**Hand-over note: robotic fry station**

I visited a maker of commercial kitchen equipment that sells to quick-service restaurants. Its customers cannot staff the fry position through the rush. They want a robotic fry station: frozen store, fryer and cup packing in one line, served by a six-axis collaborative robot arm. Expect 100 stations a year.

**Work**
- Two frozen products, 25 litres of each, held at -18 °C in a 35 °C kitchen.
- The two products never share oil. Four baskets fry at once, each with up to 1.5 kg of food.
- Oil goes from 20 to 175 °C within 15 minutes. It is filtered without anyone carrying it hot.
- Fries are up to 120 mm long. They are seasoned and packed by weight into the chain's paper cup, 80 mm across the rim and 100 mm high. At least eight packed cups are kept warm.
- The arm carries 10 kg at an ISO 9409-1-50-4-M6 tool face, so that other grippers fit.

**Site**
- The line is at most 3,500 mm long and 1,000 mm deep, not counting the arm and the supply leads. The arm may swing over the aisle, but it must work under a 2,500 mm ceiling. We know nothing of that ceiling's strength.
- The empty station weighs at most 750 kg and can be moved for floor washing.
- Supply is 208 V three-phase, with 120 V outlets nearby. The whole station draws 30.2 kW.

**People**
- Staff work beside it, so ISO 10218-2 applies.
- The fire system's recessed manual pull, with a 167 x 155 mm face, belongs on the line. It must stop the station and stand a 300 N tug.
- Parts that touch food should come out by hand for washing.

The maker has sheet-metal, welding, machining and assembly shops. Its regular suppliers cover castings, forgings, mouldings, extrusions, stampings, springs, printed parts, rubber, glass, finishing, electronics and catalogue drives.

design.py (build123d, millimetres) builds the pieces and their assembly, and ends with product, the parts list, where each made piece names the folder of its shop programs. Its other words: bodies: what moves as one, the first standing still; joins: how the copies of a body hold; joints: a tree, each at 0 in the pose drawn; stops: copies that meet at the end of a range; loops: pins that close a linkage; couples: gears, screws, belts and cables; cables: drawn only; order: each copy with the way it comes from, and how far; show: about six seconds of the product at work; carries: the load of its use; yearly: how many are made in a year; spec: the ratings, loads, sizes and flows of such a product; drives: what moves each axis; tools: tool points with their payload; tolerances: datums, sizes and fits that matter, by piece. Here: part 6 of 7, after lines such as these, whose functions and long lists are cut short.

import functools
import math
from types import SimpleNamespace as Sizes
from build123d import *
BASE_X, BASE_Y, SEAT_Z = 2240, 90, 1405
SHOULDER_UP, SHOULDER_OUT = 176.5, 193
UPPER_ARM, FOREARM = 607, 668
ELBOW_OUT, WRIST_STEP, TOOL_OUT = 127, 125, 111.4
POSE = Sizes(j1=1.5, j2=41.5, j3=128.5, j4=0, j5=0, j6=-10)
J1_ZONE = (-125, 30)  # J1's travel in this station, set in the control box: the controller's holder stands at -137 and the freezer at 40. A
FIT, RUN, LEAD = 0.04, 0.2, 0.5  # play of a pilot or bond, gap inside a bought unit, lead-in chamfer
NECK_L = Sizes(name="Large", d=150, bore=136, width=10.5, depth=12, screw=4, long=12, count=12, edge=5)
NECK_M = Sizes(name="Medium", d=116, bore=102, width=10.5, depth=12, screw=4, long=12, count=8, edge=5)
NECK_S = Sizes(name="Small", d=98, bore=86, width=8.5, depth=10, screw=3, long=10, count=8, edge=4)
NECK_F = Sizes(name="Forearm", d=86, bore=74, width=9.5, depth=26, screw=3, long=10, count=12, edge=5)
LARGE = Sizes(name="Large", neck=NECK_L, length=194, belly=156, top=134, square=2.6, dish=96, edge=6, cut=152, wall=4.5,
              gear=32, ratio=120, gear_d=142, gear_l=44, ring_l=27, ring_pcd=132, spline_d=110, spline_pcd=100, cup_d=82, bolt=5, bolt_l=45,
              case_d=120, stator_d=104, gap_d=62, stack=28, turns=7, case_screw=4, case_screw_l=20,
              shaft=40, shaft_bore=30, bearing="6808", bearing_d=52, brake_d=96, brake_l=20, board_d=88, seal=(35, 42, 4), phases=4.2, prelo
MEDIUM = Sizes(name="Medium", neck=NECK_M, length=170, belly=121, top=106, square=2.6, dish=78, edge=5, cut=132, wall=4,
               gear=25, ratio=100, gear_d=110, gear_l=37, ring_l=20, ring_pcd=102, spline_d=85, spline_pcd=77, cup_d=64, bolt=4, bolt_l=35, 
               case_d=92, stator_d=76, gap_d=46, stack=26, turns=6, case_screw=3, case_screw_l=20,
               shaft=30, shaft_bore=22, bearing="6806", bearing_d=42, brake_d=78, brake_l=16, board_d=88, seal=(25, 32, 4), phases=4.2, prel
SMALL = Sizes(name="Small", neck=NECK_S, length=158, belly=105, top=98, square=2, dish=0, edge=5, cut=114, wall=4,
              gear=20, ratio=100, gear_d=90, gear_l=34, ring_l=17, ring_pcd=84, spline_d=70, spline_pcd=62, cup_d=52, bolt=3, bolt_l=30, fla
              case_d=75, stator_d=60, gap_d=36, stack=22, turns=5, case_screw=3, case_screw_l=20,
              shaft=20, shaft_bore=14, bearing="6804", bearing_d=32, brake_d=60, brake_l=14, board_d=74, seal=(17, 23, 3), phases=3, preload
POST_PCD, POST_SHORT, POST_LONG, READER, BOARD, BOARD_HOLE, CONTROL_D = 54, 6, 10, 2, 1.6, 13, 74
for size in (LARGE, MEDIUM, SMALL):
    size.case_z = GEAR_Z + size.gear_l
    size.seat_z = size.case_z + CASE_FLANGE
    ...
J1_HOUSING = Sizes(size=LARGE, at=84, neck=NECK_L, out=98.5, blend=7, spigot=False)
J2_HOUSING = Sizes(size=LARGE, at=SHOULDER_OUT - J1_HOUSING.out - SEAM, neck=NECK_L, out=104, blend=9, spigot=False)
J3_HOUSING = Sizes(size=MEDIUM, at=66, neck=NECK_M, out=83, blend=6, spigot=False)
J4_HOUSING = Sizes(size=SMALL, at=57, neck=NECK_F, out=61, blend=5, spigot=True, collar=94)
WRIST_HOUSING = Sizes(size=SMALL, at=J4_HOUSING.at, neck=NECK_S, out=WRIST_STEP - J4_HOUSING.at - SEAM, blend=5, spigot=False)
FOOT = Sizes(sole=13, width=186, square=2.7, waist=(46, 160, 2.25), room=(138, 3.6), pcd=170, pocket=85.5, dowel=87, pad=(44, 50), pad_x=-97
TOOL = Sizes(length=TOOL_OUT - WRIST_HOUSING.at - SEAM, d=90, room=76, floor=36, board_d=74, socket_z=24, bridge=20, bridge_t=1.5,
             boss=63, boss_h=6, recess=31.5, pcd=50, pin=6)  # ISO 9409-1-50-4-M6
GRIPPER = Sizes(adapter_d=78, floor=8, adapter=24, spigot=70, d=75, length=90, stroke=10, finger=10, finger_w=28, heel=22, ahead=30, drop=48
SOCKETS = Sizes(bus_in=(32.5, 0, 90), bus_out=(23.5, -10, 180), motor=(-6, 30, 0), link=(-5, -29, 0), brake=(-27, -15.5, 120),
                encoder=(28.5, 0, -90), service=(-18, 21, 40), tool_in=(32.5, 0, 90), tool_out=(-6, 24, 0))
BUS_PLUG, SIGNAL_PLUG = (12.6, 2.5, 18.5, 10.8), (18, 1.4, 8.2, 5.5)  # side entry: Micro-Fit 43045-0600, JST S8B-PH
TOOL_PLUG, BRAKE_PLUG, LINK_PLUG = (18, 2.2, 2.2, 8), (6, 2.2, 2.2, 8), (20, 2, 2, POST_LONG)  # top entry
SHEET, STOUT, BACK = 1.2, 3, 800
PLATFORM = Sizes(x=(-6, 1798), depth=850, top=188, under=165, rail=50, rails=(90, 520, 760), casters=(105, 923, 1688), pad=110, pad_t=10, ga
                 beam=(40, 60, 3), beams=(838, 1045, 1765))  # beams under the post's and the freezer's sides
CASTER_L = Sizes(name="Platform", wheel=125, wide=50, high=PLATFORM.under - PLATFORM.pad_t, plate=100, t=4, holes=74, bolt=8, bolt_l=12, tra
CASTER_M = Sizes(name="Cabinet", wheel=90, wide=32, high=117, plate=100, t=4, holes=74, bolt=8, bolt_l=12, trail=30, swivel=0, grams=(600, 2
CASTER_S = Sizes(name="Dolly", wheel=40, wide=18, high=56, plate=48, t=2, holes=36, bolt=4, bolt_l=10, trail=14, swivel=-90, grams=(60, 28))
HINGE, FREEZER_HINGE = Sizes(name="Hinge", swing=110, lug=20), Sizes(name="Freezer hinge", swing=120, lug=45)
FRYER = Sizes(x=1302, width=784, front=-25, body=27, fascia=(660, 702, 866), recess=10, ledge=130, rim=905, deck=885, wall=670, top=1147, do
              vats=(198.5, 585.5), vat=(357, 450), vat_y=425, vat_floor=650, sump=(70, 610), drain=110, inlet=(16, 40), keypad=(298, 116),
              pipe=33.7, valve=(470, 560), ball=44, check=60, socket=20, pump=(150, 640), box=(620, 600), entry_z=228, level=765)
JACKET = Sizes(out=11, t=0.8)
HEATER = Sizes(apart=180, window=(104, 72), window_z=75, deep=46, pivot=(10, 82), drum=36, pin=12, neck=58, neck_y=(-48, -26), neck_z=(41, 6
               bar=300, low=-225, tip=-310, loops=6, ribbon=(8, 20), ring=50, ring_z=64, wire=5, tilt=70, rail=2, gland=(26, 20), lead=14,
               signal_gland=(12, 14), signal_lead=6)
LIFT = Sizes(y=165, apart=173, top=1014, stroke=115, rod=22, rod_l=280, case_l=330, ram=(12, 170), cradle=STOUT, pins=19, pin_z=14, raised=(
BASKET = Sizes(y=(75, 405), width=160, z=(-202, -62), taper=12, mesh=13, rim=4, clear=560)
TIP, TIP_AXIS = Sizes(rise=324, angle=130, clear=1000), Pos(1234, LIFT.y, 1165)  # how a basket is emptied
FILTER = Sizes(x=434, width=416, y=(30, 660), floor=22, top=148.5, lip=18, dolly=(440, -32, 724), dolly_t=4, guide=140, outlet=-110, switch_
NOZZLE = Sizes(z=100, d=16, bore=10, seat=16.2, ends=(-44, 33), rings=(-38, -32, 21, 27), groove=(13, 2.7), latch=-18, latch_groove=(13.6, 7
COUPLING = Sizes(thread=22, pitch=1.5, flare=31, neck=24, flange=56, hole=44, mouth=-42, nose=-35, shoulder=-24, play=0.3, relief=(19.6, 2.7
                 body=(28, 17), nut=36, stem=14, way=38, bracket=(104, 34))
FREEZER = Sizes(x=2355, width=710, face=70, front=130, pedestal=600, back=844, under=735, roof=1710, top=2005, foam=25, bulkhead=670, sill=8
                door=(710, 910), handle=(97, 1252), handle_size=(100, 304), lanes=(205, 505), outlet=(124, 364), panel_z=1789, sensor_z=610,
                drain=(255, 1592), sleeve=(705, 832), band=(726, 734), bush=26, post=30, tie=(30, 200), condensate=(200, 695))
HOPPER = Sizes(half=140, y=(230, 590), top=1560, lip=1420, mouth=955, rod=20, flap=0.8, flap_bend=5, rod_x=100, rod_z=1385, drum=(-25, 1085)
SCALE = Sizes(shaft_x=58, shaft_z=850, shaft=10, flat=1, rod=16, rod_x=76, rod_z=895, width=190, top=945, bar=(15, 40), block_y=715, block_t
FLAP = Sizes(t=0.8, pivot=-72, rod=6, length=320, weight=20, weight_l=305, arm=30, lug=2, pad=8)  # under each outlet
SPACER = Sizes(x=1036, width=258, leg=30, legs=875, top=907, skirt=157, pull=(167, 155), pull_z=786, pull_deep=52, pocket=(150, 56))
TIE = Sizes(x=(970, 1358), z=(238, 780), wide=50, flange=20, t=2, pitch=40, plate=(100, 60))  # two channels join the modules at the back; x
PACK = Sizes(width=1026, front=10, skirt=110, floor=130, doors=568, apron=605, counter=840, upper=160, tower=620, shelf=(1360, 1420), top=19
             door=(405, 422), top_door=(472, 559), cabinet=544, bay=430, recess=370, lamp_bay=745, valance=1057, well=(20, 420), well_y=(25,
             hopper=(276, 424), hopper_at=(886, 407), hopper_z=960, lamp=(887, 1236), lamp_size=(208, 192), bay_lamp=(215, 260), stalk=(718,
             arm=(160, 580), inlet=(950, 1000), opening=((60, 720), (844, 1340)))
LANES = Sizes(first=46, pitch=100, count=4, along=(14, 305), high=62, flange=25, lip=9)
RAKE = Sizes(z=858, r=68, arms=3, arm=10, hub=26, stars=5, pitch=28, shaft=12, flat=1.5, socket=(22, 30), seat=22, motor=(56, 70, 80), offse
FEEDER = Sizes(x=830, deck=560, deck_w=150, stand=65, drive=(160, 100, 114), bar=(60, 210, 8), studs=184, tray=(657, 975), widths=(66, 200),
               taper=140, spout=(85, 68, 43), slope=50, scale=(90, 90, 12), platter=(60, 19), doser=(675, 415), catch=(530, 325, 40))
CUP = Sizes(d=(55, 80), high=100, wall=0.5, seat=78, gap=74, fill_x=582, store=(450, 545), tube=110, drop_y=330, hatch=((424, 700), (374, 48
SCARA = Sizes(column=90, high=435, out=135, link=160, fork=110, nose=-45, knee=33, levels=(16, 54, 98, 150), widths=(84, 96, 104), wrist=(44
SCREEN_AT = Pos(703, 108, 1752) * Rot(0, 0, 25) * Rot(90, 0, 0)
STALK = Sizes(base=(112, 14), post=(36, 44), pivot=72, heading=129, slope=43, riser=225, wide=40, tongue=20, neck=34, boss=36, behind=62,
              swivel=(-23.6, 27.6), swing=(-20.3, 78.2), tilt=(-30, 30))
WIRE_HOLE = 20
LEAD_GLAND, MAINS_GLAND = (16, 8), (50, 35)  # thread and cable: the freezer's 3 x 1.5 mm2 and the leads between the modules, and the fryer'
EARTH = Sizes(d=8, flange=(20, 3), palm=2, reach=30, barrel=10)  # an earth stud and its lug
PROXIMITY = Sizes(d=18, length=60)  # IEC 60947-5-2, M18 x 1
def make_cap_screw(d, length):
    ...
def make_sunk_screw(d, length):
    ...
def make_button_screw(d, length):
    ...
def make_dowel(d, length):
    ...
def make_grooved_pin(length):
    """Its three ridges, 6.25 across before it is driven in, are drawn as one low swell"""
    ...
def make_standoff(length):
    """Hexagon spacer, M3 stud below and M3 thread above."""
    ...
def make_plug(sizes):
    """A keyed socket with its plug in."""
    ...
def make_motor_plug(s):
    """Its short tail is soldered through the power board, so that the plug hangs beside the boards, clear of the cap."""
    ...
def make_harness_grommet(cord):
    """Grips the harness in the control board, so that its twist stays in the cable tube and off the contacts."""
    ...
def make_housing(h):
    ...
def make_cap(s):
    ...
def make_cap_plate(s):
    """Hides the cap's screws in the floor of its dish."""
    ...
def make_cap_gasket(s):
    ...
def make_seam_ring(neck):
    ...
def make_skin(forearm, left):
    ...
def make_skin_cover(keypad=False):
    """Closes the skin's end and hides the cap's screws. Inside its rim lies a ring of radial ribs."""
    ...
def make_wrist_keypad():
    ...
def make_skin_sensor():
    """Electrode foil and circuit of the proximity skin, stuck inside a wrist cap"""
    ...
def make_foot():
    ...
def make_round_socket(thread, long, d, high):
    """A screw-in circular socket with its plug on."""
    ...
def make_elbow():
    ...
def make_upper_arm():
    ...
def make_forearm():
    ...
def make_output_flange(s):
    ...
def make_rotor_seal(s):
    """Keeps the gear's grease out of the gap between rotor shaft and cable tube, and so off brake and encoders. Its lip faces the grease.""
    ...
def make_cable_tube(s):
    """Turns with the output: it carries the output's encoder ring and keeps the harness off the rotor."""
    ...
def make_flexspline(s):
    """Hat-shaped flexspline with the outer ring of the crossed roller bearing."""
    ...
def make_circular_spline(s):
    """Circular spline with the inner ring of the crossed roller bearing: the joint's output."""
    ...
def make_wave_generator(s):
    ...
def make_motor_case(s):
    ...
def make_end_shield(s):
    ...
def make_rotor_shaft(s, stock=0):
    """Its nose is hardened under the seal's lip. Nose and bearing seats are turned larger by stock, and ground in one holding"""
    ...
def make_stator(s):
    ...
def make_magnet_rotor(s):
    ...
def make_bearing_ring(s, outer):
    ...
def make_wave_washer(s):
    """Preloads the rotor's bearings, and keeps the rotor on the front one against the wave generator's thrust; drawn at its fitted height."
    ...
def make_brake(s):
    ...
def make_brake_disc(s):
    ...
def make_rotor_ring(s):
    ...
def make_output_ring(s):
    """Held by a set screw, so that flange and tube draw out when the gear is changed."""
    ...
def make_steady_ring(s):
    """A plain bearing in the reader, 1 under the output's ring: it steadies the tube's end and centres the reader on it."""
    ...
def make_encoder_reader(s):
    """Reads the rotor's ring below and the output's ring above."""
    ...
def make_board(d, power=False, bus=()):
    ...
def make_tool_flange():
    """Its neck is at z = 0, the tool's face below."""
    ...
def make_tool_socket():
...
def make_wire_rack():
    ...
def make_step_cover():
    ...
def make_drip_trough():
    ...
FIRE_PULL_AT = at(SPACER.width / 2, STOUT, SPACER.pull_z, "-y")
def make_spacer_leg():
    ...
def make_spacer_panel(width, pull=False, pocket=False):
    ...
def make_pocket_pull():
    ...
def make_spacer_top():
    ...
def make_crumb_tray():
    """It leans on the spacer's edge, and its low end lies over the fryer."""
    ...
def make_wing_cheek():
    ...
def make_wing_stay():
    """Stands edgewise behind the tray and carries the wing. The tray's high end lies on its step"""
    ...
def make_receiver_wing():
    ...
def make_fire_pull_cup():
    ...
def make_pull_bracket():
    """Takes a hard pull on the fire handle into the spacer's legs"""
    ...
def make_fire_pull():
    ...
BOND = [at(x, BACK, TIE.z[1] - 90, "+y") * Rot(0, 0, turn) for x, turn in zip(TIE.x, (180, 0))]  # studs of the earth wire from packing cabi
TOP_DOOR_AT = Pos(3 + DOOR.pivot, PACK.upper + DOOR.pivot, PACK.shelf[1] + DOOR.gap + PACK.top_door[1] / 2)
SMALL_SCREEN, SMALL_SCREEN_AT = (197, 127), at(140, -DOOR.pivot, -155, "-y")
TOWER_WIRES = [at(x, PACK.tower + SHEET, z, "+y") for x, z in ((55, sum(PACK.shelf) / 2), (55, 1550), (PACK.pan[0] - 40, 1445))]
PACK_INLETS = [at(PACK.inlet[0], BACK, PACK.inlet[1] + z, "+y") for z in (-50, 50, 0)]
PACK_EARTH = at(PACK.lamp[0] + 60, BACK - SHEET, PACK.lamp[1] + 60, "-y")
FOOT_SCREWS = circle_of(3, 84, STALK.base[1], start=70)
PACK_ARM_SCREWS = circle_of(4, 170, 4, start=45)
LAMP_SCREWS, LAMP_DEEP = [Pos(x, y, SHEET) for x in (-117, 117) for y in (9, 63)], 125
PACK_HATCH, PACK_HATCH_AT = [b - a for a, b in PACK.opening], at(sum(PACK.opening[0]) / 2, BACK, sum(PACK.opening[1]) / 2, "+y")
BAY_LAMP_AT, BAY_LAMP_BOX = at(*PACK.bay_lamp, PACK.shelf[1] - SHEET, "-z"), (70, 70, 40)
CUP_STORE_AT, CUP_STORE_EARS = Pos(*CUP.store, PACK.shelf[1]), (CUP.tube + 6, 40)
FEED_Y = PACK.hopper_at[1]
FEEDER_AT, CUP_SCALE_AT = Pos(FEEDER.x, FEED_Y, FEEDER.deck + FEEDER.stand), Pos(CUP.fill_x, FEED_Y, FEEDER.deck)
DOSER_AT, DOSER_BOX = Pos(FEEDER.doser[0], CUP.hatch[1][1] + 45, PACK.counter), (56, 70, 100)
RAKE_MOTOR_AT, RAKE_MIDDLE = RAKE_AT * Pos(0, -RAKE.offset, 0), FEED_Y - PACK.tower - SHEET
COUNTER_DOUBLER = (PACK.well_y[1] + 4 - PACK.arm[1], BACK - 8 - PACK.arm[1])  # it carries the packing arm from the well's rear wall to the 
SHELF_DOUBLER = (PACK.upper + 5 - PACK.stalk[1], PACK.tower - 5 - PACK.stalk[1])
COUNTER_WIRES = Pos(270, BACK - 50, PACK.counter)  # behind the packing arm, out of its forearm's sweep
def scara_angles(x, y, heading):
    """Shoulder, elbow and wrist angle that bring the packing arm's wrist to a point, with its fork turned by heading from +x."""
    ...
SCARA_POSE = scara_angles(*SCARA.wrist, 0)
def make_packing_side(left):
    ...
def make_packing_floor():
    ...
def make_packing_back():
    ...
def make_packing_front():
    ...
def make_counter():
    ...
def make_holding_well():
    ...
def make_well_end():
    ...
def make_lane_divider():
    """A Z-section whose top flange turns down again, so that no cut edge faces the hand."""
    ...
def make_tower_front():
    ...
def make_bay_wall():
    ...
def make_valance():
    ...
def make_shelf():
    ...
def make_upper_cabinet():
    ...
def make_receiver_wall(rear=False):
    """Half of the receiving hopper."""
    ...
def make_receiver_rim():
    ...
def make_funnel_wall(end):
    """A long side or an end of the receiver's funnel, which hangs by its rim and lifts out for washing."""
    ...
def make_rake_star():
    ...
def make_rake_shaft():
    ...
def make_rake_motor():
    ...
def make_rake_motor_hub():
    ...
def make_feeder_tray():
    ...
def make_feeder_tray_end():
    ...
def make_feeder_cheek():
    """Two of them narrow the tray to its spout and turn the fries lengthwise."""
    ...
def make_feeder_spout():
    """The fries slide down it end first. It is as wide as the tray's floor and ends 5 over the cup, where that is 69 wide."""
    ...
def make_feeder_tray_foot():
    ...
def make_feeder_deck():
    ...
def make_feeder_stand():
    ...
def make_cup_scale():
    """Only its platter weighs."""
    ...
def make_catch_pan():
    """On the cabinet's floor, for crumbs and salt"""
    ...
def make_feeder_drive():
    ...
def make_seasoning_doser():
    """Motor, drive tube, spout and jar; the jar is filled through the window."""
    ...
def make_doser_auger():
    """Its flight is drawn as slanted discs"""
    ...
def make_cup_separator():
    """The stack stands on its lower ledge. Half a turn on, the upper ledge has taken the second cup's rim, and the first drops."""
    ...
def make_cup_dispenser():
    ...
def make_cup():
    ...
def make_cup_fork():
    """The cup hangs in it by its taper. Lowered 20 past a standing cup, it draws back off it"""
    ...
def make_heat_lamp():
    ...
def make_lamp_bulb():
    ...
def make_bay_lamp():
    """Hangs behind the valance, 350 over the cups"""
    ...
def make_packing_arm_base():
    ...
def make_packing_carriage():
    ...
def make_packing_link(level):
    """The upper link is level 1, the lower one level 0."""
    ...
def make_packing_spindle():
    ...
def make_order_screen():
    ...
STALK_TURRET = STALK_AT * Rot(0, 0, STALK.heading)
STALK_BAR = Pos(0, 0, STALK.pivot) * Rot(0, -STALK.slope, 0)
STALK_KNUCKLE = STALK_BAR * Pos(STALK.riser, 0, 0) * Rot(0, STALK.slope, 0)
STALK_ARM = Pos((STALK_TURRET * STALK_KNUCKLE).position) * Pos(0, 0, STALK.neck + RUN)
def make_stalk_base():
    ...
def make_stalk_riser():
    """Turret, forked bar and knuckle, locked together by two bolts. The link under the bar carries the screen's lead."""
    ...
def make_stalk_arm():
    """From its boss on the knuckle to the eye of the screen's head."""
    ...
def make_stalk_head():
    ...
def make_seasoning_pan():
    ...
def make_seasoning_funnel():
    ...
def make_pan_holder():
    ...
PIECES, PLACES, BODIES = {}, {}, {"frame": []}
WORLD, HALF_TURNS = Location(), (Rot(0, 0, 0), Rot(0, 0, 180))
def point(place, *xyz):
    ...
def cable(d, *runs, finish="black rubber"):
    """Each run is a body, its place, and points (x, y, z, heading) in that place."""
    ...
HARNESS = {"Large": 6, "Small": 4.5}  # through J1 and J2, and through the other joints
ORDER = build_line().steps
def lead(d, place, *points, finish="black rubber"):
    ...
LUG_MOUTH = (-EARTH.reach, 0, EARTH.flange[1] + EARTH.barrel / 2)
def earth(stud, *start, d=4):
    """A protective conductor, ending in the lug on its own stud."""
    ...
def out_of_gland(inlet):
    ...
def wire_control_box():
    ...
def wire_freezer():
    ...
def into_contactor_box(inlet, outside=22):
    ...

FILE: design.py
def wire_fryer():
    f, place = FRYER, Pos(FRYER.x, 0, 0)
    (x, y), front, rear = f.box, f.box[1] - SWITCH_BOX[1] / 2, f.box[1] + SWITCH_BOX[1] / 2
    for k, head in enumerate(vat + side for vat in f.vats for side in HEATER_XS):  # 19.5 A to each element, in 4 x 4 mm2 silicone cable
        tap, gland = x - 75 + 45 * k, point(Pos(head, f.wall, f.deck) * HEATER_GLAND, 0, 0, HEATER.gland[1])
        down = gland[1] + 48
        lead(HEATER.lead, place, (*gland, "+y"), (head, down, gland[2] - 48, "-z"), (head, down, f.deck - 30, "-z"), (tap, rear + 60, 480, "-z"), (tap, rear, 420, "-y"))
        # 4 x 0.5 mm2: probe and thermostat from a heater's left head, high-limit cut-out and tilt switch from its right one
        sx, sy, sz = point(Pos(head, f.wall, f.deck) * SIGNAL_GLAND, 0, 0, HEATER.signal_gland[1])
        lead(HEATER.signal_lead, place, (sx, sy, sz, "+y"), (sx, sy + 25, sz - 25, "-z"), (sx, sy + 25, f.deck - 30, "-z"), (tap, rear + 30, 470, "-z"), (tap, rear, 438, "-y"))
    for k, vat in enumerate(f.vats):
        lead(5, place, (x - 80 + 150 * k, front, 400, "-y"), (vat, 480, 420, "-y"), (vat, 90, 600, "+z"), (*point(KEYPADS[k], 0, 0, -40), "-y"))
        motor = point(Pos(DRAINS[k], f.vat_y, f.valve[0]) * VALVE_STEM, 0, -VALVE_MOTOR[1] / 2, 50 + VALVE_MOTOR[2] / 2)
        lead(5, place, (x - 70 + 15 * k, front, 330, "-y"), (f.width / 2 - 10 + 20 * k, f.vat_y + 30, 340, "-y"), (*motor, "+z"))
    lead(4, place, (x - SWITCH_BOX[0] / 2, y - 35, 300, "-x"), (*point(PAN_SWITCH)[:2], FILTER.top + SHEET + FILTER.switch_gap + PROXIMITY.length, "-z"))
    for k, lift in enumerate(LIFT_XS):
        aside = (lift + f.vats[k // 2]) / 2
        lead(5, place, (x - 60 + 35 * k, front, 430, "-y"), (aside, 480, 440, "-y"), (aside, 330, 450, "-y"), (lift, LIFT.y, VAT_TOP - LIFT.case_l, "+z"))
    lead(MAINS_GLAND[1], WORLD, (f.x + x, BACK + 195, 0, "+z"), (f.x + x, BACK + 195, f.entry_z - 140, "+z"),
         *into_contactor_box(FRYER_MAINS, 55))  # wired in from the floor: three phases, neutral and earth
    earth(place * FRYER_EARTH, (f.x + x + 80, rear, 280, "+y"), d=8)  # 16 mm2
    earth(BOND[1], (*point(BOND[0], *LUG_MOUTH), "+x"), (sum(TIE.x) / 2, BACK + 12, BOND[0].position.Z - 50, "+x"))
    behind, before = (point(vat * LEVEL_PROBE, 0, 0, 30) for vat in VATS_AT)
    lead(4, place, (*behind, "+y"), (behind[0], behind[1] + 25, f.level - 30, "-z"), (x - SWITCH_BOX[0] / 2, y + 35, 400, "+x"))
    lead(4, place, (*before, "-y"), (before[0], before[1] - 25, f.level - 30, "-z"), (before[0], before[1] - 25, 600, "-z"), (x + 15, 400, 380, "+y"), (x + 15, front, 380, "+y"))
    pull = point(Pos(SPACER.x, 0, 0) * FIRE_PULL_AT, 0, -50, -44)
    lead(5, WORLD, (*pull, "+y"), (pull[0], 400, 400, "-z"), (pull[0], BACK - 60, SPACER.skirt - 30, "+y"), (f.x, PLATFORM.depth + 30, 200, "+x"), *into_contactor_box(FRYER_INLETS[2]))
    px, py = f.pump
    lead(8, place, (x - SWITCH_BOX[0] / 2, y + 20, 260, "-x"), (px + PUMP[0] / 2, y + 20, 260, "-x"))
    # Oil hoses, with swaged ends: from the filter pan's socket to the pump, and from its two valves to the vats' check valves
    outlet = PLATFORM.top + PUMP[2]
    for hose in (((*SUCTION, PLATFORM.top + 15, "+z"), (px + PUMP[0] / 2, SUCTION[1], 300, "-x")),
                 ((px - 30, py - 80, outlet, "+z"), (f.vats[0] - f.drain, f.vat_y, RETURN_Z, "+z")),
                 ((px + 30, py - 20, outlet, "+z"), (px + 190, py - 40, 475, "+x"), (f.vats[1] - 30, py - 110, 475, "+x"), (f.vats[1] + f.drain, f.vat_y, RETURN_Z, "+z"))):
        lead(16, place, *hose, finish="stainless steel")


def wire_packing_cabinet():
    p = PACK
    x, y, top, rear = *p.arm, p.counter + SCARA.high, p.arm[1] + SCARA.column / 2
    cable(6, ("screen tilt", SCREEN_AT, (0, -65, -28, "-z")), ("screen swing", STALK_ARM, (20, -110, 10, "+y")),
          ("screen swivel", STALK_TURRET * STALK_KNUCKLE, (25, 42, 0, "+x")), ("screen swivel", STALK_TURRET * STALK_BAR, (STALK.riser + 5, 0, -24, "-x"), (20, 0, -24, "-x")),
          ("frame", WORLD, (p.pan[0] - 115, p.pan[1] + 125, p.shelf[1] + 22, "+x"), *[(*point(TOWER_WIRES[2], 0, 0, z), "+y") for z in (-40, 30)],
           (400, p.tower + 90, 1400, "-x"), (x + 25, rear, top - 20, "-y")))
    cable(4, ("upper door", TOP_DOOR_AT, (*point(SMALL_SCREEN_AT, -50, 0, -18), "+y")),
          ("frame", WORLD, (80, 330, 1460, "+y"), (55, p.tower - 20, 1550, "+y"), (55, p.tower + 20, 1550, "+y"), (100, p.tower + 120, 1350, "-z"), (x - 25, rear, top - 20, "-y")))
    lamp = (p.lamp[0], p.tower + LAMP_DEEP, p.lamp[1] - 60)
    for start, inlet, far in zip((((x, rear, top - 200, "+y"), (400, BACK - 60, PACK_INLETS[0].position.Z, "+x")), ((*lamp, "+y"), (p.lamp[0] + 20, BACK - 35, p.lamp[1] - 110, "-z"))), PACK_INLETS, FRYER_INLETS):
        lead(LEAD_GLAND[1], WORLD, *start, *out_of_gland(inlet), (*point(inlet, 20, 140, 70), "-z"),
             (1200, BACK + 90, far.position.Z + 270, "+x"), *into_contactor_box(far))
    bx, by, bz = point(BAY_LAMP_AT, 0, -BAY_LAMP_BOX[1] / 2, 25)
    lead(6, WORLD, (bx, by, bz, "+y"), (bx + 40, p.tower - 60, 1310, "+y"), (bx + 150, p.tower + 45, 1300, "+x"), (p.lamp[0] - p.lamp_size[0] / 2 + 0.5, p.tower + 45, 1300, "+x"))
    earth(PACK_EARTH, (p.lamp[0] - 50, lamp[1], p.lamp[1] + 60, "+y"))
    lead(4, WORLD, (*point(CUP_STORE_AT, 0, CUP.tube / 2, -340), "+y"), (300, rear + 50, top - 130, "-x"), (x + 20, rear, top - 130, "-y"))
    lead(4, WORLD, (*point(DOSER_AT, 0, DOSER_BOX[1] / 2, 70), "+y"), (*point(COUNTER_WIRES, 290, 0, 10), "-x"), (*point(COUNTER_WIRES, 70, 0, 10), "-x"),
         (*point(COUNTER_WIRES, 20, 0, 60), "+z"), (x + 20, rear, p.counter + 150, "-y"))
    lead(4, WORLD, (*point(RAKE_MOTOR_AT, 0, 0, RAKE.motor[2]), "+y"), (*point(COUNTER_WIRES, 520, 22, 10), "-x"), (*point(COUNTER_WIRES, 70, 22, 10), "-x"),
         (*point(COUNTER_WIRES, 20, 22, 60), "+z"), (x + 30, rear, p.counter + 170, "-y"))
    for side, unit in ((-1, point(CUP_SCALE_AT, 0, FEEDER.scale[1] / 2, 8)), (1, point(FEEDER_AT, 0, FEEDER.drive[1] / 2, 30))):
        lead(4, WORLD, (*unit, "+y"), (*point(COUNTER_WIRES, 3 * side, 0, -30), "+z"), (*point(COUNTER_WIRES, 3 * side, 0, 60), "+z"), (x + 5 * side, rear, p.counter + 150, "-y"))


wire_control_box()
wire_freezer()
wire_fryer()
wire_packing_cabinet()


# ---------------------------------------------------------------- the work: shake a basket, empty it into the receiver, pack a cup
def reach(x, y, z, yaw=0, roll=0):
    """Joint values that bring the middle of the fingers' pins to a point, with the tool level and turned by yaw from +y."""
    along = TOOL_OUT + GRIP_Z
    dx, dy = x + along * math.sin(math.radians(yaw)) - BASE_X, y - along * math.cos(math.radians(yaw)) - BASE_Y
    offset = SHOULDER_OUT + ELBOW_OUT - WRIST_STEP
    out, up = math.copysign(math.sqrt(dx * dx + dy * dy - offset ** 2), -dx), z + GRIPPER.drop + WRIST_STEP - SEAT_Z - SHOULDER_UP
    j1 = math.degrees(math.atan2(-dy, -dx) - math.atan2(offset, out))
    bend = math.acos((out ** 2 + up ** 2 - UPPER_ARM ** 2 - FOREARM ** 2) / (2 * UPPER_ARM * FOREARM))
    j2 = math.degrees(math.atan2(out, up) - math.atan2(FOREARM * math.sin(bend), UPPER_ARM + FOREARM * math.cos(bend))) % 360
    j3 = math.degrees(bend)
    assert J1_ZONE[0] < j1 < J1_ZONE[1]
    values = (j1 - POSE.j1, j2 - POSE.j2, POSE.j3 - j3, 180 - j2 - j3 - POSE.j4, yaw - j1 - POSE.j5, roll + POSE.j6)
    return {f"J{k}": round(v, 3) for k, v in enumerate(values, 1)}


def cup_to(x, y, heading, lift, free=0):
    """Joint values that bring the packing arm's cup to a point, and lower the fork by free once it stands there."""
    wrist = Pos(x, y, 0) * Rot(0, 0, heading) * Pos(-SCARA.fork, 0, 0)
    angles = zip(("shoulder", "elbow", "wrist"), scara_angles(*point(wrist)[:2], heading), SCARA_POSE)
    return {"packing lift": lift - free, "cup": free, **{f"packing {name}": round(angle - drawn, 2) for name, angle, drawn in angles}}


def work_cycle():
    """Meanwhile the drum meters the next portion, and rake and auger fill and season a cup. While the next basket rises and a cup is packed, the arm waits out of the steam."""
    x, y, z = FRYER.x + LIFT_XS[0], LIFT.y, LIFT.top + LIFT.cradle + LIFT.pin_z
    go = lambda seconds, move, **more: {"move": move, "seconds": seconds, **more}
    held = lambda h: {**reach(x, y, z + h), "basket 1.slide": h}

    def tipped(angle):
        swing = TIP_AXIS * Rot(0, angle, 0) * TIP_AXIS.inverse()
        middle = z - LIFT.pin_z + sum(BASKET.z) / 2
        rise = round(middle + TIP.rise - point(swing, x, y, middle)[2], 3)
        tool_x, _, tool_z = point(swing, x, y, z + GRIPPER.drop)
        return {**reach(tool_x, y, tool_z + rise - GRIPPER.drop, roll=-angle), "basket 1.slide": rise, "basket 1.turn": angle}

    up, over = range(0, TIP.rise + 1, 12), range(0, TIP.angle + 1, 2)
    (wrist_x, wrist_y), top, lane = SCARA.wrist, SCARA.lift[1], LANES.first + LANES.pitch + (LANES.pitch + LANES.flange) / 2 - SHEET
    rest = wrist_x + SCARA.fork
    return [go(0.8, {**reach(x, y, z + 36), "drum 1": 48, "rake": 60, "auger": 270}),
            *[go(0.06, reach(x, y, z + h), steady=True) for h in (24, 12, 0)],
            go(0.35, {**reach(x, y, z), "grip": round((GRIPPER.stroke - RUN) / RACK)}),
            *[go(0.03, held(h), steady=True) for h in up[1:11]],
            *[go(0.08, held(h), steady=True) for h in (108, 96, 108, 120)],
            *[go(0.03, held(h), steady=True) for h in up[11:]],
            *[go(0.02, tipped(angle), steady=True) for angle in (*over[1:], *over[-2::-1])],
            *[go(0.03, held(h), steady=True) for h in up[-2::-1]],
            go(0.35, {**reach(x, y, z), "grip": 0, **cup_to(CUP.fill_x, FEED_Y, -12, 0)}),
            *[go(0.1, {**reach(x, y, z + h), **cup_to(CUP.fill_x, FEED_Y, -12, -1, free)}, steady=True) for h, free in ((12, 11), (24, 11), (36, 0))],
            go(0.4, {**reach(x, y, z + 200), **cup_to(rest, wrist_y, 0, 0), "lift 2": 16}),
            go(0.9, {**reach(x + 300, -420, z + 200, yaw=-60), **cup_to(rest, wrist_y, 0, top), "lift 2": 52}),
            *[go(0.15, {**cup_to(rest - 40 * k, wrist_y + 15 * k, 0, top), "lift 2": 52 + 6 * k}, steady=True) for k in range(1, 5)],
            go(0.6, {**cup_to(lane, CUP.drop_y + 80, -135, top), "lift 2": 100}),
            *[go(0.08, cup_to(lane, CUP.drop_y + ahead, -135, top), steady=True) for ahead in (60, 40, 20, 0)],
            go(0.1, cup_to(lane, CUP.drop_y, -135, top - 15)),
            go(0.9, {**reach(FRYER.x + LIFT_XS[1], y, z + 120), **cup_to(lane, CUP.drop_y, -135, top - 15, 20), "lift 2": LIFT.stroke})]


SHOW = work_cycle()


def placed(name, piece):
    return [place * piece for place in PLACES[name]]


if __name__ == "__main__":
    assembly = Compound(children=[
        *placed("Platform", make_platform()),  # Platform
        *placed("Platform rail", make_box_tube(20, PLATFORM.rail, 2, RAIL_LENGTH)),  # Platform rail
        *placed("Platform short rail", make_box_tube(20, PLATFORM.rail, 2, SHORT_RAIL_LENGTH)),  # Platform short rail
        *placed("Platform beam", make_box_tube(*PLATFORM.beam, BEAM_LENGTH)),  # Platform beam
        *placed("Press nut", make_press_nut()),  # Press nut
        *placed("Proximity switch", make_proximity_switch()),  # Proximity switch
        *placed("Switch nut", make_gland_nut(PROXIMITY.d)),  # Switch nut
        *placed("Clinch stud", make_clinch_stud()),  # Clinch stud
        *placed("Earth stud", make_earth_stud()),  # Earth stud
        *placed("Earth nut", make_lock_nut(EARTH.d, 13, 9.2)),  # Earth nut
        *placed("Earth lug", make_earth_lug()),  # Earth lug
        *placed("Lock nut", make_lock_nut(5, 8, 6.2)),  # Lock nut
        *placed("Oil socket", make_oil_socket()),  # Oil socket
        *placed("Socket stem", make_pipe(COUPLING.stem, STEM_Z[1] - STEM_Z[0])),  # Socket stem
        *placed("Socket nut", make_socket_nut()),  # Socket nut
        *placed("Socket bracket", make_socket_bracket()),  # Socket bracket
        *placed("Centring ring", make_centring_ring()),  # Centring ring
        *placed("Pan guide", make_pan_guide()),  # Pan guide
        *placed("Caster pad", make_caster_pad()),  # Caster pad
        *placed("Platform caster fork", make_caster_fork(CASTER_L)),  # Platform caster fork
        *placed("Platform caster wheel", make_caster_wheel(CASTER_L)),  # Platform caster wheel
        *placed("Cap screw M8x12 with thread lock", make_cap_screw(8, 12)),  # Cap screw M8x12 with thread lock
        *placed("Post wall", make_post_wall()),  # Post wall
        *placed("Bracket side", make_bracket_side()),  # Bracket side
        *placed("Bracket soffit", make_bracket_soffit()),  # Bracket soffit
        *placed("Arm seat", make_arm_seat()),  # Arm seat
        *placed("Dowel 6x16", make_dowel(6, 16)),  # Dowel 6x16
        *placed("Freezer belly", make_freezer_belly()),  # Freezer belly
        *placed("Freezer front", make_freezer_front()),  # Freezer front
        *placed("Pedestal post", make_box_tube(FREEZER.post, FREEZER.post, 1.5, POST_LENGTH)),  # Pedestal post
        *placed("Sill breaker", make_breaker("sill")),  # Sill breaker
        *placed("Side breaker", make_breaker("side")),  # Side breaker
        *placed("Top breaker", make_breaker("top")),  # Top breaker
        *placed("Liner", make_liner()),  # Liner
        *placed("Liner floor", make_liner_end(outlets=True)),  # Liner floor
        *placed("Liner roof", make_liner_end(outlets=False)),  # Liner roof
        *placed("Evaporator", make_evaporator()),  # Evaporator
        *placed("Grommet", make_snap_bush(WIRE_HOLE, 16, SHEET)),  # Grommet
        *placed("Freezer side", make_freezer_side()),  # Freezer side
        *placed("Freezer header", make_freezer_header()),  # Freezer header
        *placed("Hinge bracket", make_hinge_bracket()),  # Hinge bracket
        *placed("Controller holder", make_controller_holder()),  # Controller holder
        *placed("Side insulation", make_side_insulation()),  # Side insulation
        *placed("Floor insulation", make_flat_insulation(outlets=True)),  # Floor insulation
        *placed("Roof insulation", make_flat_insulation(outlets=False)),  # Roof insulation
        *placed("Back insulation", make_back_insulation()),  # Back insulation
        *placed("Outlet sleeve", make_outlet_sleeve(inside=False)),  # Outlet sleeve
        *placed("Outlet collar", make_outlet_sleeve(inside=True)),  # Outlet collar
        *placed("Throat side", make_throat_strip(end=False)),  # Throat side
        *placed("Throat end", make_throat_strip(end=True)),  # Throat end
        *placed("Outlet heater", make_outlet_heater()),  # Outlet heater
        *placed("Flap pad", make_flap_pad()),  # Flap pad
        *placed("Outlet lip", make_outlet_lip()),  # Outlet lip
        *placed("Flap lug", make_flap_lug()),  # Flap lug
        *placed("Outlet flap", make_outlet_flap()),  # Outlet flap
        *placed("Flap rod", make_round_bar(FLAP.rod, FLAP_ROD)),  # Flap rod
        *placed("Flap weight", make_round_bar(FLAP.weight, FLAP.weight_l)),  # Flap weight
        *placed("Basket sensor", make_basket_sensor()),  # Basket sensor
        *placed("Bulkhead", make_bulkhead()),  # Bulkhead
        *placed("Weigh bar", make_weigh_bar()),  # Weigh bar
        *placed("Shaft wall bush", make_wall_bush(SCALE.shaft)),  # Shaft wall bush
        *placed("Rod wall bush", make_wall_bush(SCALE.rod)),  # Rod wall bush
        *placed("Drum wall bush", make_wall_bush(HOPPER.tail - 0.6, lip=1.2)),  # Drum wall bush
        *placed("Long grommet", make_snap_bush(WIRE_HOLE, 16, STOUT)),  # Long grommet

        *placed("Bucket end", make_bucket_end()),  # Bucket end
        *placed("Bucket side", make_bucket_side()),  # Bucket side
        *placed("Bucket wall", make_bucket_wall()),  # Bucket wall
        *placed("Gate shaft", make_gate_shaft()),  # Gate shaft
        *placed("Outlet door", make_outlet_door()),  # Outlet door
        *placed("Bucket rod", make_support_rod(SCALE.rod, BUCKET_ROD, both=False)),  # Bucket rod
        *placed("Gate bush", make_gate_bush()),  # Gate bush
        *placed("Gate crank", make_gate_crank()),  # Gate crank
        *placed("Set screw with thread lock", make_set_screw(4)),  # Set screw with thread lock
        *placed("Gate link", make_gate_link()),  # Gate link
        *placed("Load cell", make_load_cell()),  # Load cell
        *placed("Weigh block", make_weigh_block()),  # Weigh block
        *placed("Cap screw M5x30 with thread lock", make_cap_screw(5, 30)),  # Cap screw M5x30 with thread lock
        *placed("Cap screw M6x30 with thread lock", make_cap_screw(6, 30)),  # Cap screw M6x30 with thread lock
        *placed("Gate motor", make_gate_motor()),  # Gate motor
        *placed("Gate motor hub", make_gate_motor_hub()),  # Gate motor hub
        *placed("Cap screw M4x10 with thread lock", make_cap_screw(4, 10)),  # Cap screw M4x10 with thread lock
        *placed("Hopper rod", make_support_rod(HOPPER.rod, HOPPER_ROD, both=True)),  # Hopper rod
        *placed("Cap screw M6x16 with thread lock", make_cap_screw(6, 16)),  # Cap screw M6x16 with thread lock
        *placed("Hopper front", make_hopper_end(front=True)),  # Hopper front
        *placed("Hopper deflector", make_hopper_wall(DEFLECTOR)),  # Hopper deflector
        *placed("Hopper shroud", make_hopper_wall(SHROUD)),  # Hopper shroud
        *placed("Hopper chute", make_hopper_wall(CHUTE)),  # Hopper chute
        *placed("Hopper flap", make_hopper_flap()),  # Hopper flap
        *placed("Hopper back", make_hopper_end(front=False)),  # Hopper back
        *placed("Thumb screw", make_thumb_screw()),  # Thumb screw
        *placed("Drum motor", make_drum_motor()),  # Drum motor
        *placed("Drum motor hub", make_drum_motor_hub()),  # Drum motor hub
        *placed("Drum shaft", make_drum_shaft()),  # Drum shaft
        *placed("Drum", make_drum()),  # Drum
        *placed("Drum cover", make_drum_cover()),  # Drum cover
        *placed("Knurled nut", make_knurled_nut()),  # Knurled nut
        *placed("Relay box", make_eared_box(RELAY_BOX)),  # Relay box
        *placed("Cap screw M5x12 with thread lock", make_cap_screw(5, 12)),  # Cap screw M5x12 with thread lock
        *placed("Condensing unit", make_condensing_unit()),  # Condensing unit
        *placed("Condensate pan", make_condensate_pan()),  # Condensate pan
        *placed("Freezer lid", make_freezer_lid()),  # Freezer lid
        *placed("Upper rear panel", make_rear_panel((FREEZER.under, FREEZER.roof), UPPER_SCREWS)),  # Upper rear panel
        *placed("Tapping screw 4.2x9.5", make_tapping_screw(9.5)),  # Tapping screw 4.2x9.5
        *placed("Lower rear panel", make_rear_panel((PLATFORM.top + 2, FREEZER.under - 2), LOWER_SCREWS)),  # Lower rear panel
        *placed("Mains switch", make_display(ROCKER, 5, 25, 3)),  # Mains switch
        *placed("Temperature controller", make_thermostat()),  # Temperature controller
        *placed("Stop collar", make_stop_collar()),  # Stop collar
        *placed("Stop button", make_stop_button()),  # Stop button
        *placed("Freezer door", make_freezer_door()),  # Freezer door
        *placed("Recessed handle", make_recessed_handle()),  # Recessed handle
        *placed("Handle back", make_handle_back()),  # Handle back
        *placed("Door insulation", make_door_insulation()),  # Door insulation
        *placed("Handle insulation", make_handle_insulation()),  # Handle insulation
        *placed("Hinge backing", make_hinge_backing()),  # Hinge backing
        *placed("Freezer hinge bush", make_hinge_bush(FREEZER_HINGE)),  # Freezer hinge bush
        *placed("Door liner", make_door_liner()),  # Door liner
        *placed("Door gasket", make_door_gasket()),  # Door gasket
        *placed("Hinge bush", make_hinge_bush(HINGE)),  # Hinge bush
        *placed("Hinge plate", make_hinge_plate(HINGE)),  # Hinge plate
        *placed("Freezer hinge plate", make_hinge_plate(FREEZER_HINGE)),  # Freezer hinge plate
        *placed("Post tie", make_post_tie()),  # Post tie
        *placed("Step cover", make_step_cover()),  # Step cover
        *placed("Fryer deck", make_fryer_deck()),  # Fryer deck
        *placed("Vat", make_vat()),  # Vat
        *placed("Vat end", make_vat_end()),  # Vat end
        *placed("Drain nipple", make_pipe(FRYER.pipe, FRYER.sump[1] - FRYER.valve[1] + FRYER.socket)),  # Drain nipple
        *placed("Return nipple", make_pipe(*FRYER.inlet)),  # Return nipple
        *placed("Vat jacket", make_vat_jacket()),  # Vat jacket
        *placed("Jacket end", make_vat_end(JACKET.out, JACKET.t)),  # Jacket end
        *placed("Basket hanger", make_basket_hanger()),  # Basket hanger
        *placed("Fryer side", make_fryer_side()),  # Fryer side
        *placed("Fryer ledge", make_fryer_ledge()),  # Fryer ledge
        *placed("Fryer rim", make_box_tube(RIM, RIM, 1.5, RIM_LENGTH)),  # Fryer rim
        *placed("Fryer fascia", make_fryer_fascia()),  # Fryer fascia
        *placed("Heater", make_heater()),  # Heater
        *placed("Heater head", make_heater_head()),  # Heater head
        *placed("Heater rail", make_heater_rail()),  # Heater rail
        *placed("Level probe", make_level_probe()),  # Level probe
        *placed("Drain valve", make_drain_valve()),  # Drain valve
        *placed("Drain valve ball", make_valve_ball()),  # Drain valve ball
        *placed("Return valve", make_return_valve()),  # Return valve
        *placed("Drain pipe", make_pipe(FRYER.pipe, FRYER.valve[0] + FRYER.socket - PLATFORM.under)),  # Drain pipe
        *placed("Fryer keypad", make_fryer_keypad()),  # Fryer keypad
        *placed("Lift case", make_lift_case()),  # Lift case
        *placed("Lift rod", make_lift_rod()),  # Lift rod
        *placed("Lift ram", make_lift_ram()),  # Lift ram
        *placed("Basket cradle", make_basket_cradle()),  # Basket cradle
        *placed("Button screw M5x12 with thread lock", make_button_screw(5, 12)),  # Button screw M5x12 with thread lock
        *placed("Countersunk screw M5x20 with thread lock", make_sunk_screw(5, 20)),  # Countersunk screw M5x20 with thread lock
        *placed("Fryer back", make_fryer_back()),  # Fryer back
        *placed("Cable gland M16", make_gland(*LEAD_GLAND)),  # Cable gland M16
        *placed("Gland nut M16", make_gland_nut(LEAD_GLAND[0])),  # Gland nut M16
        *placed("Cable gland M50", make_gland(*MAINS_GLAND)),  # Cable gland M50
        *placed("Gland nut M50", make_gland_nut(MAINS_GLAND[0])),  # Gland nut M50
        *placed("Wiring cover", make_service_cover(WIRING_HATCH)),  # Wiring cover
        *placed("Service cover", make_service_cover(HATCH)),  # Service cover
        *placed("Oil pump", make_eared_box(PUMP)),  # Oil pump
        *placed("Contactor box", make_eared_box(SWITCH_BOX)),  # Contactor box
        *placed("Fryer door", make_door(FRYER.door)),  # Fryer door
        *placed("Left fryer pull", make_fryer_pull(-1)),  # Left fryer pull
        *placed("Door strike", make_door_strike()),  # Door strike
        *placed("Door catch", make_door_catch()),  # Door catch
        *placed("Right fryer pull", make_fryer_pull(1)),  # Right fryer pull
        *placed("Cradle post", make_cradle_post()),  # Cradle post
        *placed("Basket grip", make_basket_grip()),  # Basket grip
        *placed("Handle wire", make_handle_wire()),  # Handle wire
        *placed("Basket bar", make_basket_bar()),  # Basket bar
        *placed("Fry basket", make_fry_basket()),  # Fry basket
        *placed("Handle loop", make_handle_loop()),  # Handle loop
        *placed("Drip tray", make_drip_tray()),  # Drip tray
        *placed("Drip tray wing", make_drip_tray_wing()),  # Drip tray wing
        *placed("Drip trough", make_drip_trough()),  # Drip trough
        *placed("Wire rack", make_wire_rack()),  # Wire rack
        *placed("Filter pan", make_filter_pan()),  # Filter pan
        *placed("Filter pan end", make_filter_pan_end(rear=False)),  # Filter pan end
        *placed("Filter pan back", make_filter_pan_end(rear=True)),  # Filter pan back
        *placed("Oil nozzle", make_oil_nozzle()),  # Oil nozzle
        *placed("Check cartridge", make_check_cartridge()),  # Check cartridge
        *placed("FKM O-ring", make_o_ring(NOZZLE.groove[0], 2)),  # FKM O-ring
        *placed("Dome nut", make_dome_nut()),  # Dome nut
        *placed("Filter dolly", make_filter_dolly()),  # Filter dolly
        *placed("Filter leaf", make_filter_leaf()),  # Filter leaf
        *placed("Filter pan lid", make_filter_pan_lid()),  # Filter pan lid
        *placed("Dolly caster fork", make_caster_fork(CASTER_S)),  # Dolly caster fork
        *placed("Dolly caster wheel", make_caster_wheel(CASTER_S)),  # Dolly caster wheel
        *placed("Control box", make_control_box()),  # Control box
        *placed("Foot", make_foot()),  # Foot
        *placed("Cap screw M8x25 with thread lock", make_cap_screw(8, 25)),  # Cap screw M8x25 with thread lock
        *placed("Base socket", make_round_socket(FOOT.socket, 12, 26, 45)),  # Base socket
        *placed("J1 housing", make_housing(J1_HOUSING)),  # J1 housing
        *placed("Large rotor shaft", make_rotor_shaft(LARGE)),  # Large rotor shaft
        *placed("Large motor rotor", make_magnet_rotor(LARGE)),  # Large motor rotor
        *placed("Large bearing inner ring", make_bearing_ring(LARGE, outer=False)),  # Large bearing inner ring
        *placed("Large bearing outer ring", make_bearing_ring(LARGE, outer=True)),  # Large bearing outer ring
        *placed("Large motor case", make_motor_case(LARGE)),  # Large motor case
        *placed("Large motor stator", make_stator(LARGE)),  # Large motor stator
        *placed("Large wave washer", make_wave_washer(LARGE)),  # Large wave washer
        *placed("Large end shield", make_end_shield(LARGE)),  # Large end shield
        *placed("Large brake disc", make_brake_disc(LARGE)),  # Large brake disc
        *placed("Large brake", make_brake(LARGE)),  # Large brake
        *placed("Cap screw M4x20 with thread lock", make_cap_screw(4, 20)),  # Cap screw M4x20 with thread lock
        *placed("Large rotor encoder ring", make_rotor_ring(LARGE)),  # Large rotor encoder ring
        *placed("Standoff M3x6", make_standoff(POST_SHORT)),  # Standoff M3x6
        *placed("Large flexspline", make_flexspline(LARGE)),  # Large flexspline
        *placed("Large circular spline", make_circular_spline(LARGE)),  # Large circular spline
        *placed("Large wave generator", make_wave_generator(LARGE)),  # Large wave generator
        *placed("Cap screw M5x45 with thread lock", make_cap_screw(5, 45)),  # Cap screw M5x45 with thread lock
        *placed("Large output flange", make_output_flange(LARGE)),  # Large output flange
        *placed("Large rotor seal", make_rotor_seal(LARGE)),  # Large rotor seal
        *placed("Large cable tube", make_cable_tube(LARGE)),  # Large cable tube
        *placed("Cap screw M5x16 with thread lock", make_cap_screw(5, 16)),  # Cap screw M5x16 with thread lock
        *placed("Large encoder reader", make_encoder_reader(LARGE)),  # Large encoder reader
        *placed("Large steady ring", make_steady_ring(LARGE)),  # Large steady ring
        *placed("Standoff M3x10", make_standoff(POST_LONG)),  # Standoff M3x10
        *placed("Large output encoder ring", make_output_ring(LARGE)),  # Large output encoder ring
        *placed("Set screw M3 with thread lock", make_set_screw(3)),  # Set screw M3 with thread lock
        *placed("Control board", make_board(CONTROL_D)),  # Control board
        *placed("Signal plug", make_plug(SIGNAL_PLUG)),  # Signal plug
        *placed("Board link", make_plug(LINK_PLUG)),  # Board link
        *placed("Large harness grommet", make_harness_grommet(HARNESS["Large"])),  # Large harness grommet
        *placed("Small harness grommet", make_harness_grommet(HARNESS["Small"])),  # Small harness grommet
        *placed("Arm power board", make_board(LARGE.board_d, power=True)),  # Arm power board
        *placed("Bus plug", make_plug(BUS_PLUG)),  # Bus plug
        *placed("Motor plug", make_motor_plug(LARGE)),  # Motor plug
        *placed("Brake plug", make_plug(BRAKE_PLUG)),  # Brake plug
        *placed("Large cap gasket", make_cap_gasket(LARGE)),  # Large cap gasket
        *placed("Large cap", make_cap(LARGE)),  # Large cap
        *placed("Cap screw M3x8 with thread lock", make_cap_screw(3, 8)),  # Cap screw M3x8 with thread lock
        *placed("Large cap plate", make_cap_plate(LARGE)),  # Large cap plate
        *placed("J2 housing", make_housing(J2_HOUSING)),  # J2 housing
        *placed("Dowel 4x10", make_dowel(4, 10)),  # Dowel 4x10
        *placed("Countersunk screw M4x12 with thread lock", make_sunk_screw(4, 12)),  # Countersunk screw M4x12 with thread lock
        *placed("Large seam ring", make_seam_ring(NECK_L)),  # Large seam ring
        *placed("Upper arm", make_upper_arm()),  # Upper arm
        *placed("J3 housing", make_housing(J3_HOUSING)),  # J3 housing
        *placed("Medium rotor shaft", make_rotor_shaft(MEDIUM)),  # Medium rotor shaft
        *placed("Medium motor rotor", make_magnet_rotor(MEDIUM)),  # Medium motor rotor
        *placed("Medium bearing inner ring", make_bearing_ring(MEDIUM, outer=False)),  # Medium bearing inner ring
        *placed("Medium bearing outer ring", make_bearing_ring(MEDIUM, outer=True)),  # Medium bearing outer ring
        *placed("Medium motor case", make_motor_case(MEDIUM)),  # Medium motor case
        *placed("Medium motor stator", make_stator(MEDIUM)),  # Medium motor stator
        *placed("Medium wave washer", make_wave_washer(MEDIUM)),  # Medium wave washer
        *placed("Medium end shield", make_end_shield(MEDIUM)),  # Medium end shield
        *placed("Medium brake disc", make_brake_disc(MEDIUM)),  # Medium brake disc
        *placed("Medium brake", make_brake(MEDIUM)),  # Medium brake
        *placed("Cap screw M3x20 with thread lock", make_cap_screw(3, 20)),  # Cap screw M3x20 with thread lock
        *placed("Medium rotor encoder ring", make_rotor_ring(MEDIUM)),  # Medium rotor encoder ring
        *placed("Medium flexspline", make_flexspline(MEDIUM)),  # Medium flexspline
        *placed("Medium circular spline", make_circular_spline(MEDIUM)),  # Medium circular spline
        *placed("Medium wave generator", make_wave_generator(MEDIUM)),  # Medium wave generator
        *placed("Cap screw M4x35 with thread lock", make_cap_screw(4, 35)),  # Cap screw M4x35 with thread lock
        *placed("Medium output flange", make_output_flange(MEDIUM)),  # Medium output flange
        *placed("Medium rotor seal", make_rotor_seal(MEDIUM)),  # Medium rotor seal
        *placed("Medium cable tube", make_cable_tube(MEDIUM)),  # Medium cable tube
        *placed("Cap screw M4x14 with thread lock", make_cap_screw(4, 14)),  # Cap screw M4x14 with thread lock
        *placed("Medium encoder reader", make_encoder_reader(MEDIUM)),  # Medium encoder reader
        *placed("Medium steady ring", make_steady_ring(MEDIUM)),  # Medium steady ring
        *placed("Medium output encoder ring", make_output_ring(MEDIUM)),  # Medium output encoder ring
        *placed("Medium cap gasket", make_cap_gasket(MEDIUM)),  # Medium cap gasket
        *placed("Medium cap", make_cap(MEDIUM)),  # Medium cap
        *placed("Medium cap plate", make_cap_plate(MEDIUM)),  # Medium cap plate
        *placed("Medium seam ring", make_seam_ring(NECK_M)),  # Medium seam ring
        *placed("Elbow", make_elbow()),  # Elbow
        *placed("Forearm", make_forearm()),  # Forearm
        *placed("Dowel 3x8", make_dowel(3, 8)),  # Dowel 3x8
        *placed("Countersunk screw M3x10 with thread lock", make_sunk_screw(3, 10)),  # Countersunk screw M3x10 with thread lock
        *placed("Forearm seam ring", make_seam_ring(NECK_F)),  # Forearm seam ring
        *placed("J4 housing", make_housing(J4_HOUSING)),  # J4 housing
        *placed("Small rotor shaft", make_rotor_shaft(SMALL)),  # Small rotor shaft
        *placed("Small motor rotor", make_magnet_rotor(SMALL)),  # Small motor rotor
        *placed("Small bearing inner ring", make_bearing_ring(SMALL, outer=False)),  # Small bearing inner ring
        *placed("Small bearing outer ring", make_bearing_ring(SMALL, outer=True)),  # Small bearing outer ring
        *placed("Small motor case", make_motor_case(SMALL)),  # Small motor case
        *placed("Small motor stator", make_stator(SMALL)),  # Small motor stator
        *placed("Small wave washer", make_wave_washer(SMALL)),  # Small wave washer
        *placed("Small end shield", make_end_shield(SMALL)),  # Small end shield
        *placed("Small brake disc", make_brake_disc(SMALL)),  # Small brake disc
        *placed("Small brake", make_brake(SMALL)),  # Small brake
        *placed("Small rotor encoder ring", make_rotor_ring(SMALL)),  # Small rotor encoder ring
        *placed("Small flexspline", make_flexspline(SMALL)),  # Small flexspline
        *placed("Small circular spline", make_circular_spline(SMALL)),  # Small circular spline
        *placed("Small wave generator", make_wave_generator(SMALL)),  # Small wave generator
        *placed("Cap screw M3x30 with thread lock", make_cap_screw(3, 30)),  # Cap screw M3x30 with thread lock
        *placed("Small output flange", make_output_flange(SMALL)),  # Small output flange
        *placed("Small rotor seal", make_rotor_seal(SMALL)),  # Small rotor seal
        *placed("Small cable tube", make_cable_tube(SMALL)),  # Small cable tube
        *placed("Cap screw M3x12 with thread lock", make_cap_screw(3, 12)),  # Cap screw M3x12 with thread lock
        *placed("Small encoder reader", make_encoder_reader(SMALL)),  # Small encoder reader
        *placed("Small steady ring", make_steady_ring(SMALL)),  # Small steady ring
        *placed("Small output encoder ring", make_output_ring(SMALL)),  # Small output encoder ring
        *placed("Wrist power board", make_board(SMALL.board_d, power=True)),  # Wrist power board
        *placed("Wrist motor plug", make_motor_plug(SMALL)),  # Wrist motor plug
        *placed("Small cap gasket", make_cap_gasket(SMALL)),  # Small cap gasket
        *placed("Wrist cap", make_cap(SMALL)),  # Wrist cap
        *placed("Skin sensor", make_skin_sensor()),  # Skin sensor
        *placed("J4 left skin", make_skin(forearm=True, left=True)),  # J4 left skin
        *placed("J4 right skin", make_skin(forearm=True, left=False)),  # J4 right skin
        *placed("Wrist left skin", make_skin(forearm=False, left=True)),  # Wrist left skin
        *placed("Wrist right skin", make_skin(forearm=False, left=False)),  # Wrist right skin
        *placed("Skin cover", make_skin_cover()),  # Skin cover
        *placed("Keypad cover", make_skin_cover(keypad=True)),  # Keypad cover
        *placed("Wrist housing", make_housing(WRIST_HOUSING)),  # Wrist housing
        *placed("White seam ring", make_seam_ring(NECK_S)),  # White seam ring
        *placed("Wrist keypad", make_wrist_keypad()),  # Wrist keypad
        *placed("Small seam ring", make_seam_ring(NECK_S)),  # Small seam ring
        *placed("Tool flange", make_tool_flange()),  # Tool flange
        *placed("Tool board", make_board(TOOL.board_d, bus=[SOCKETS.tool_in])),  # Tool board
        *placed("Tool plug", make_plug(TOOL_PLUG)),  # Tool plug
        *placed("Button screw M3x6 with thread lock", make_button_screw(3, 6)),  # Button screw M3x6 with thread lock
        *placed("Harness bridge", make_harness_bridge()),  # Harness bridge
        *placed("Tool socket", make_tool_socket()),  # Tool socket
        *placed("Gripper adapter", make_gripper_adapter()),  # Gripper adapter
        *placed("Gripper case", make_gripper_case()),  # Gripper case
        *placed("Gripper slide", make_gripper_slide()),  # Gripper slide
        *placed("Gripper pinion", make_gripper_pinion()),  # Gripper pinion
        *placed("Gripper finger", make_gripper_finger()),  # Gripper finger
        *placed("Grooved pin 6x16", make_grooved_pin(16)),  # Grooved pin 6x16
        *placed("Spacer top", make_spacer_top()),  # Spacer top
        *placed("Spacer leg", make_spacer_leg()),  # Spacer leg
        *placed("Spacer front", make_spacer_panel(SPACER.width, pull=True)),  # Spacer front
        *placed("Spacer side", make_spacer_panel(BACK, pocket=True)),  # Spacer side
        *placed("Pocket pull", make_pocket_pull()),  # Pocket pull
        *placed("Spacer back", make_spacer_panel(SPACER.width)),  # Spacer back
        *placed("Fire pull cup", make_fire_pull_cup()),  # Fire pull cup
        *placed("Fire pull", make_fire_pull()),  # Fire pull
        *placed("Crumb tray", make_crumb_tray()),  # Crumb tray
        *placed("Wing stay", make_wing_stay()),  # Wing stay
        *placed("Wing cheek", make_wing_cheek()),  # Wing cheek
        *placed("Pull bracket", make_pull_bracket()),  # Pull bracket
        *placed("Packing floor", make_packing_floor()),  # Packing floor
        *placed("Packing left side", make_packing_side(left=True)),  # Packing left side
        *placed("Packing right side", make_packing_side(left=False)),  # Packing right side
        *placed("Packing front", make_packing_front()),  # Packing front
        *placed("Door rail", make_box_tube(SPACER.leg, SPACER.leg, 1.5, PACK.width - 2 * SHEET)),  # Door rail
        *placed("Counter", make_counter()),  # Counter
        *placed("Counter doubler", make_doubler(COUNTER_DOUBLER, PACK_ARM_SCREWS)),  # Counter doubler
        *placed("Holding well", make_holding_well()),  # Holding well
        *placed("Well end", make_well_end()),  # Well end
        *placed("Lane divider", make_lane_divider()),  # Lane divider
        *placed("Receiver floor", make_funnel_wall(end=False)),  # Receiver floor
        *placed("Receiver end", make_funnel_wall(end=True)),  # Receiver end
        *placed("Receiver rim", make_receiver_rim()),  # Receiver rim
        *placed("Feeder deck", make_feeder_deck()),  # Feeder deck
        *placed("Feeder drive", make_feeder_drive()),  # Feeder drive
        *placed("Feeder tray", make_feeder_tray()),  # Feeder tray
        *placed("Feeder tray end", make_feeder_tray_end()),  # Feeder tray end
        *placed("Rake motor", make_rake_motor()),  # Rake motor
        *placed("Rake motor hub", make_rake_motor_hub()),  # Rake motor hub
        *placed("Rake shaft", make_rake_shaft()),  # Rake shaft
        *placed("Rake star", make_rake_star()),  # Rake star
        *placed("Feeder cheek", make_feeder_cheek()),  # Feeder cheek
        *placed("Feeder spout", make_feeder_spout()),  # Feeder spout
        *placed("Feeder stand", make_feeder_stand()),  # Feeder stand
        *placed("Catch pan", make_catch_pan()),  # Catch pan
        *placed("Feeder tray foot", make_feeder_tray_foot()),  # Feeder tray foot
        *placed("Cup scale", make_cup_scale()),  # Cup scale
        *placed("Seasoning doser", make_seasoning_doser()),  # Seasoning doser
        *placed("Doser auger", make_doser_auger()),  # Doser auger

        *placed("Cup dispenser", make_cup_dispenser()),  # Cup dispenser
        *placed("Cup separator", make_cup_separator()),  # Cup separator
        *placed("Receiver wall", make_receiver_wall()),  # Receiver wall
        *placed("Receiver rear wall", make_receiver_wall(rear=True)),  # Receiver rear wall
        *placed("Receiver wing", make_receiver_wing()),  # Receiver wing
        *placed("Tower front", make_tower_front()),  # Tower front
        *placed("Bay wall", make_bay_wall()),  # Bay wall
        *placed("Valance", make_valance()),  # Valance
        *placed("Shelf", make_shelf()),  # Shelf
        *placed("Shelf doubler", make_doubler(SHELF_DOUBLER, FOOT_SCREWS)),  # Shelf doubler
        *placed("Upper cabinet", make_upper_cabinet()),  # Upper cabinet
        *placed("Packing arm base", make_packing_arm_base()),  # Packing arm base
        *placed("Packing arm", make_packing_link(1)),  # Packing arm
        *placed("Packing carriage", make_packing_carriage()),  # Packing carriage
        *placed("Packing forearm", make_packing_link(0)),  # Packing forearm
        *placed("Packing spindle", make_packing_spindle()),  # Packing spindle
        *placed("Cup fork", make_cup_fork()),  # Cup fork
        *placed("Cup", make_cup()),  # Cup
        *placed("Packing back", make_packing_back()),  # Packing back
        *placed("Packing cover", make_service_cover(PACK_HATCH)),  # Packing cover
        *placed("Cabinet caster fork", make_caster_fork(CASTER_M)),  # Cabinet caster fork
        *placed("Cabinet caster wheel", make_caster_wheel(CASTER_M)),  # Cabinet caster wheel
        *placed("Heat lamp", make_heat_lamp()),  # Heat lamp
        *placed("Lamp bulb", make_lamp_bulb()),  # Lamp bulb
        *placed("Bay lamp", make_bay_lamp()),  # Bay lamp
        *placed("Stalk base", make_stalk_base()),  # Stalk base
        *placed("Stalk riser", make_stalk_riser()),  # Stalk riser
        *placed("Stalk arm", make_stalk_arm()),  # Stalk arm
        *placed("Stalk head", make_stalk_head()),  # Stalk head
        *placed("Order screen", make_order_screen()),  # Order screen
        *placed("Seasoning pan", make_seasoning_pan()),  # Seasoning pan
        *placed("Seasoning funnel", make_seasoning_funnel()),  # Seasoning funnel
        *placed("Pan holder", make_pan_holder()),  # Pan holder
        *placed("Cabinet door", make_door(PACK.door)),  # Cabinet door
        *placed("Cabinet door pull", make_door_pull(PACK.door[1])),  # Cabinet door pull
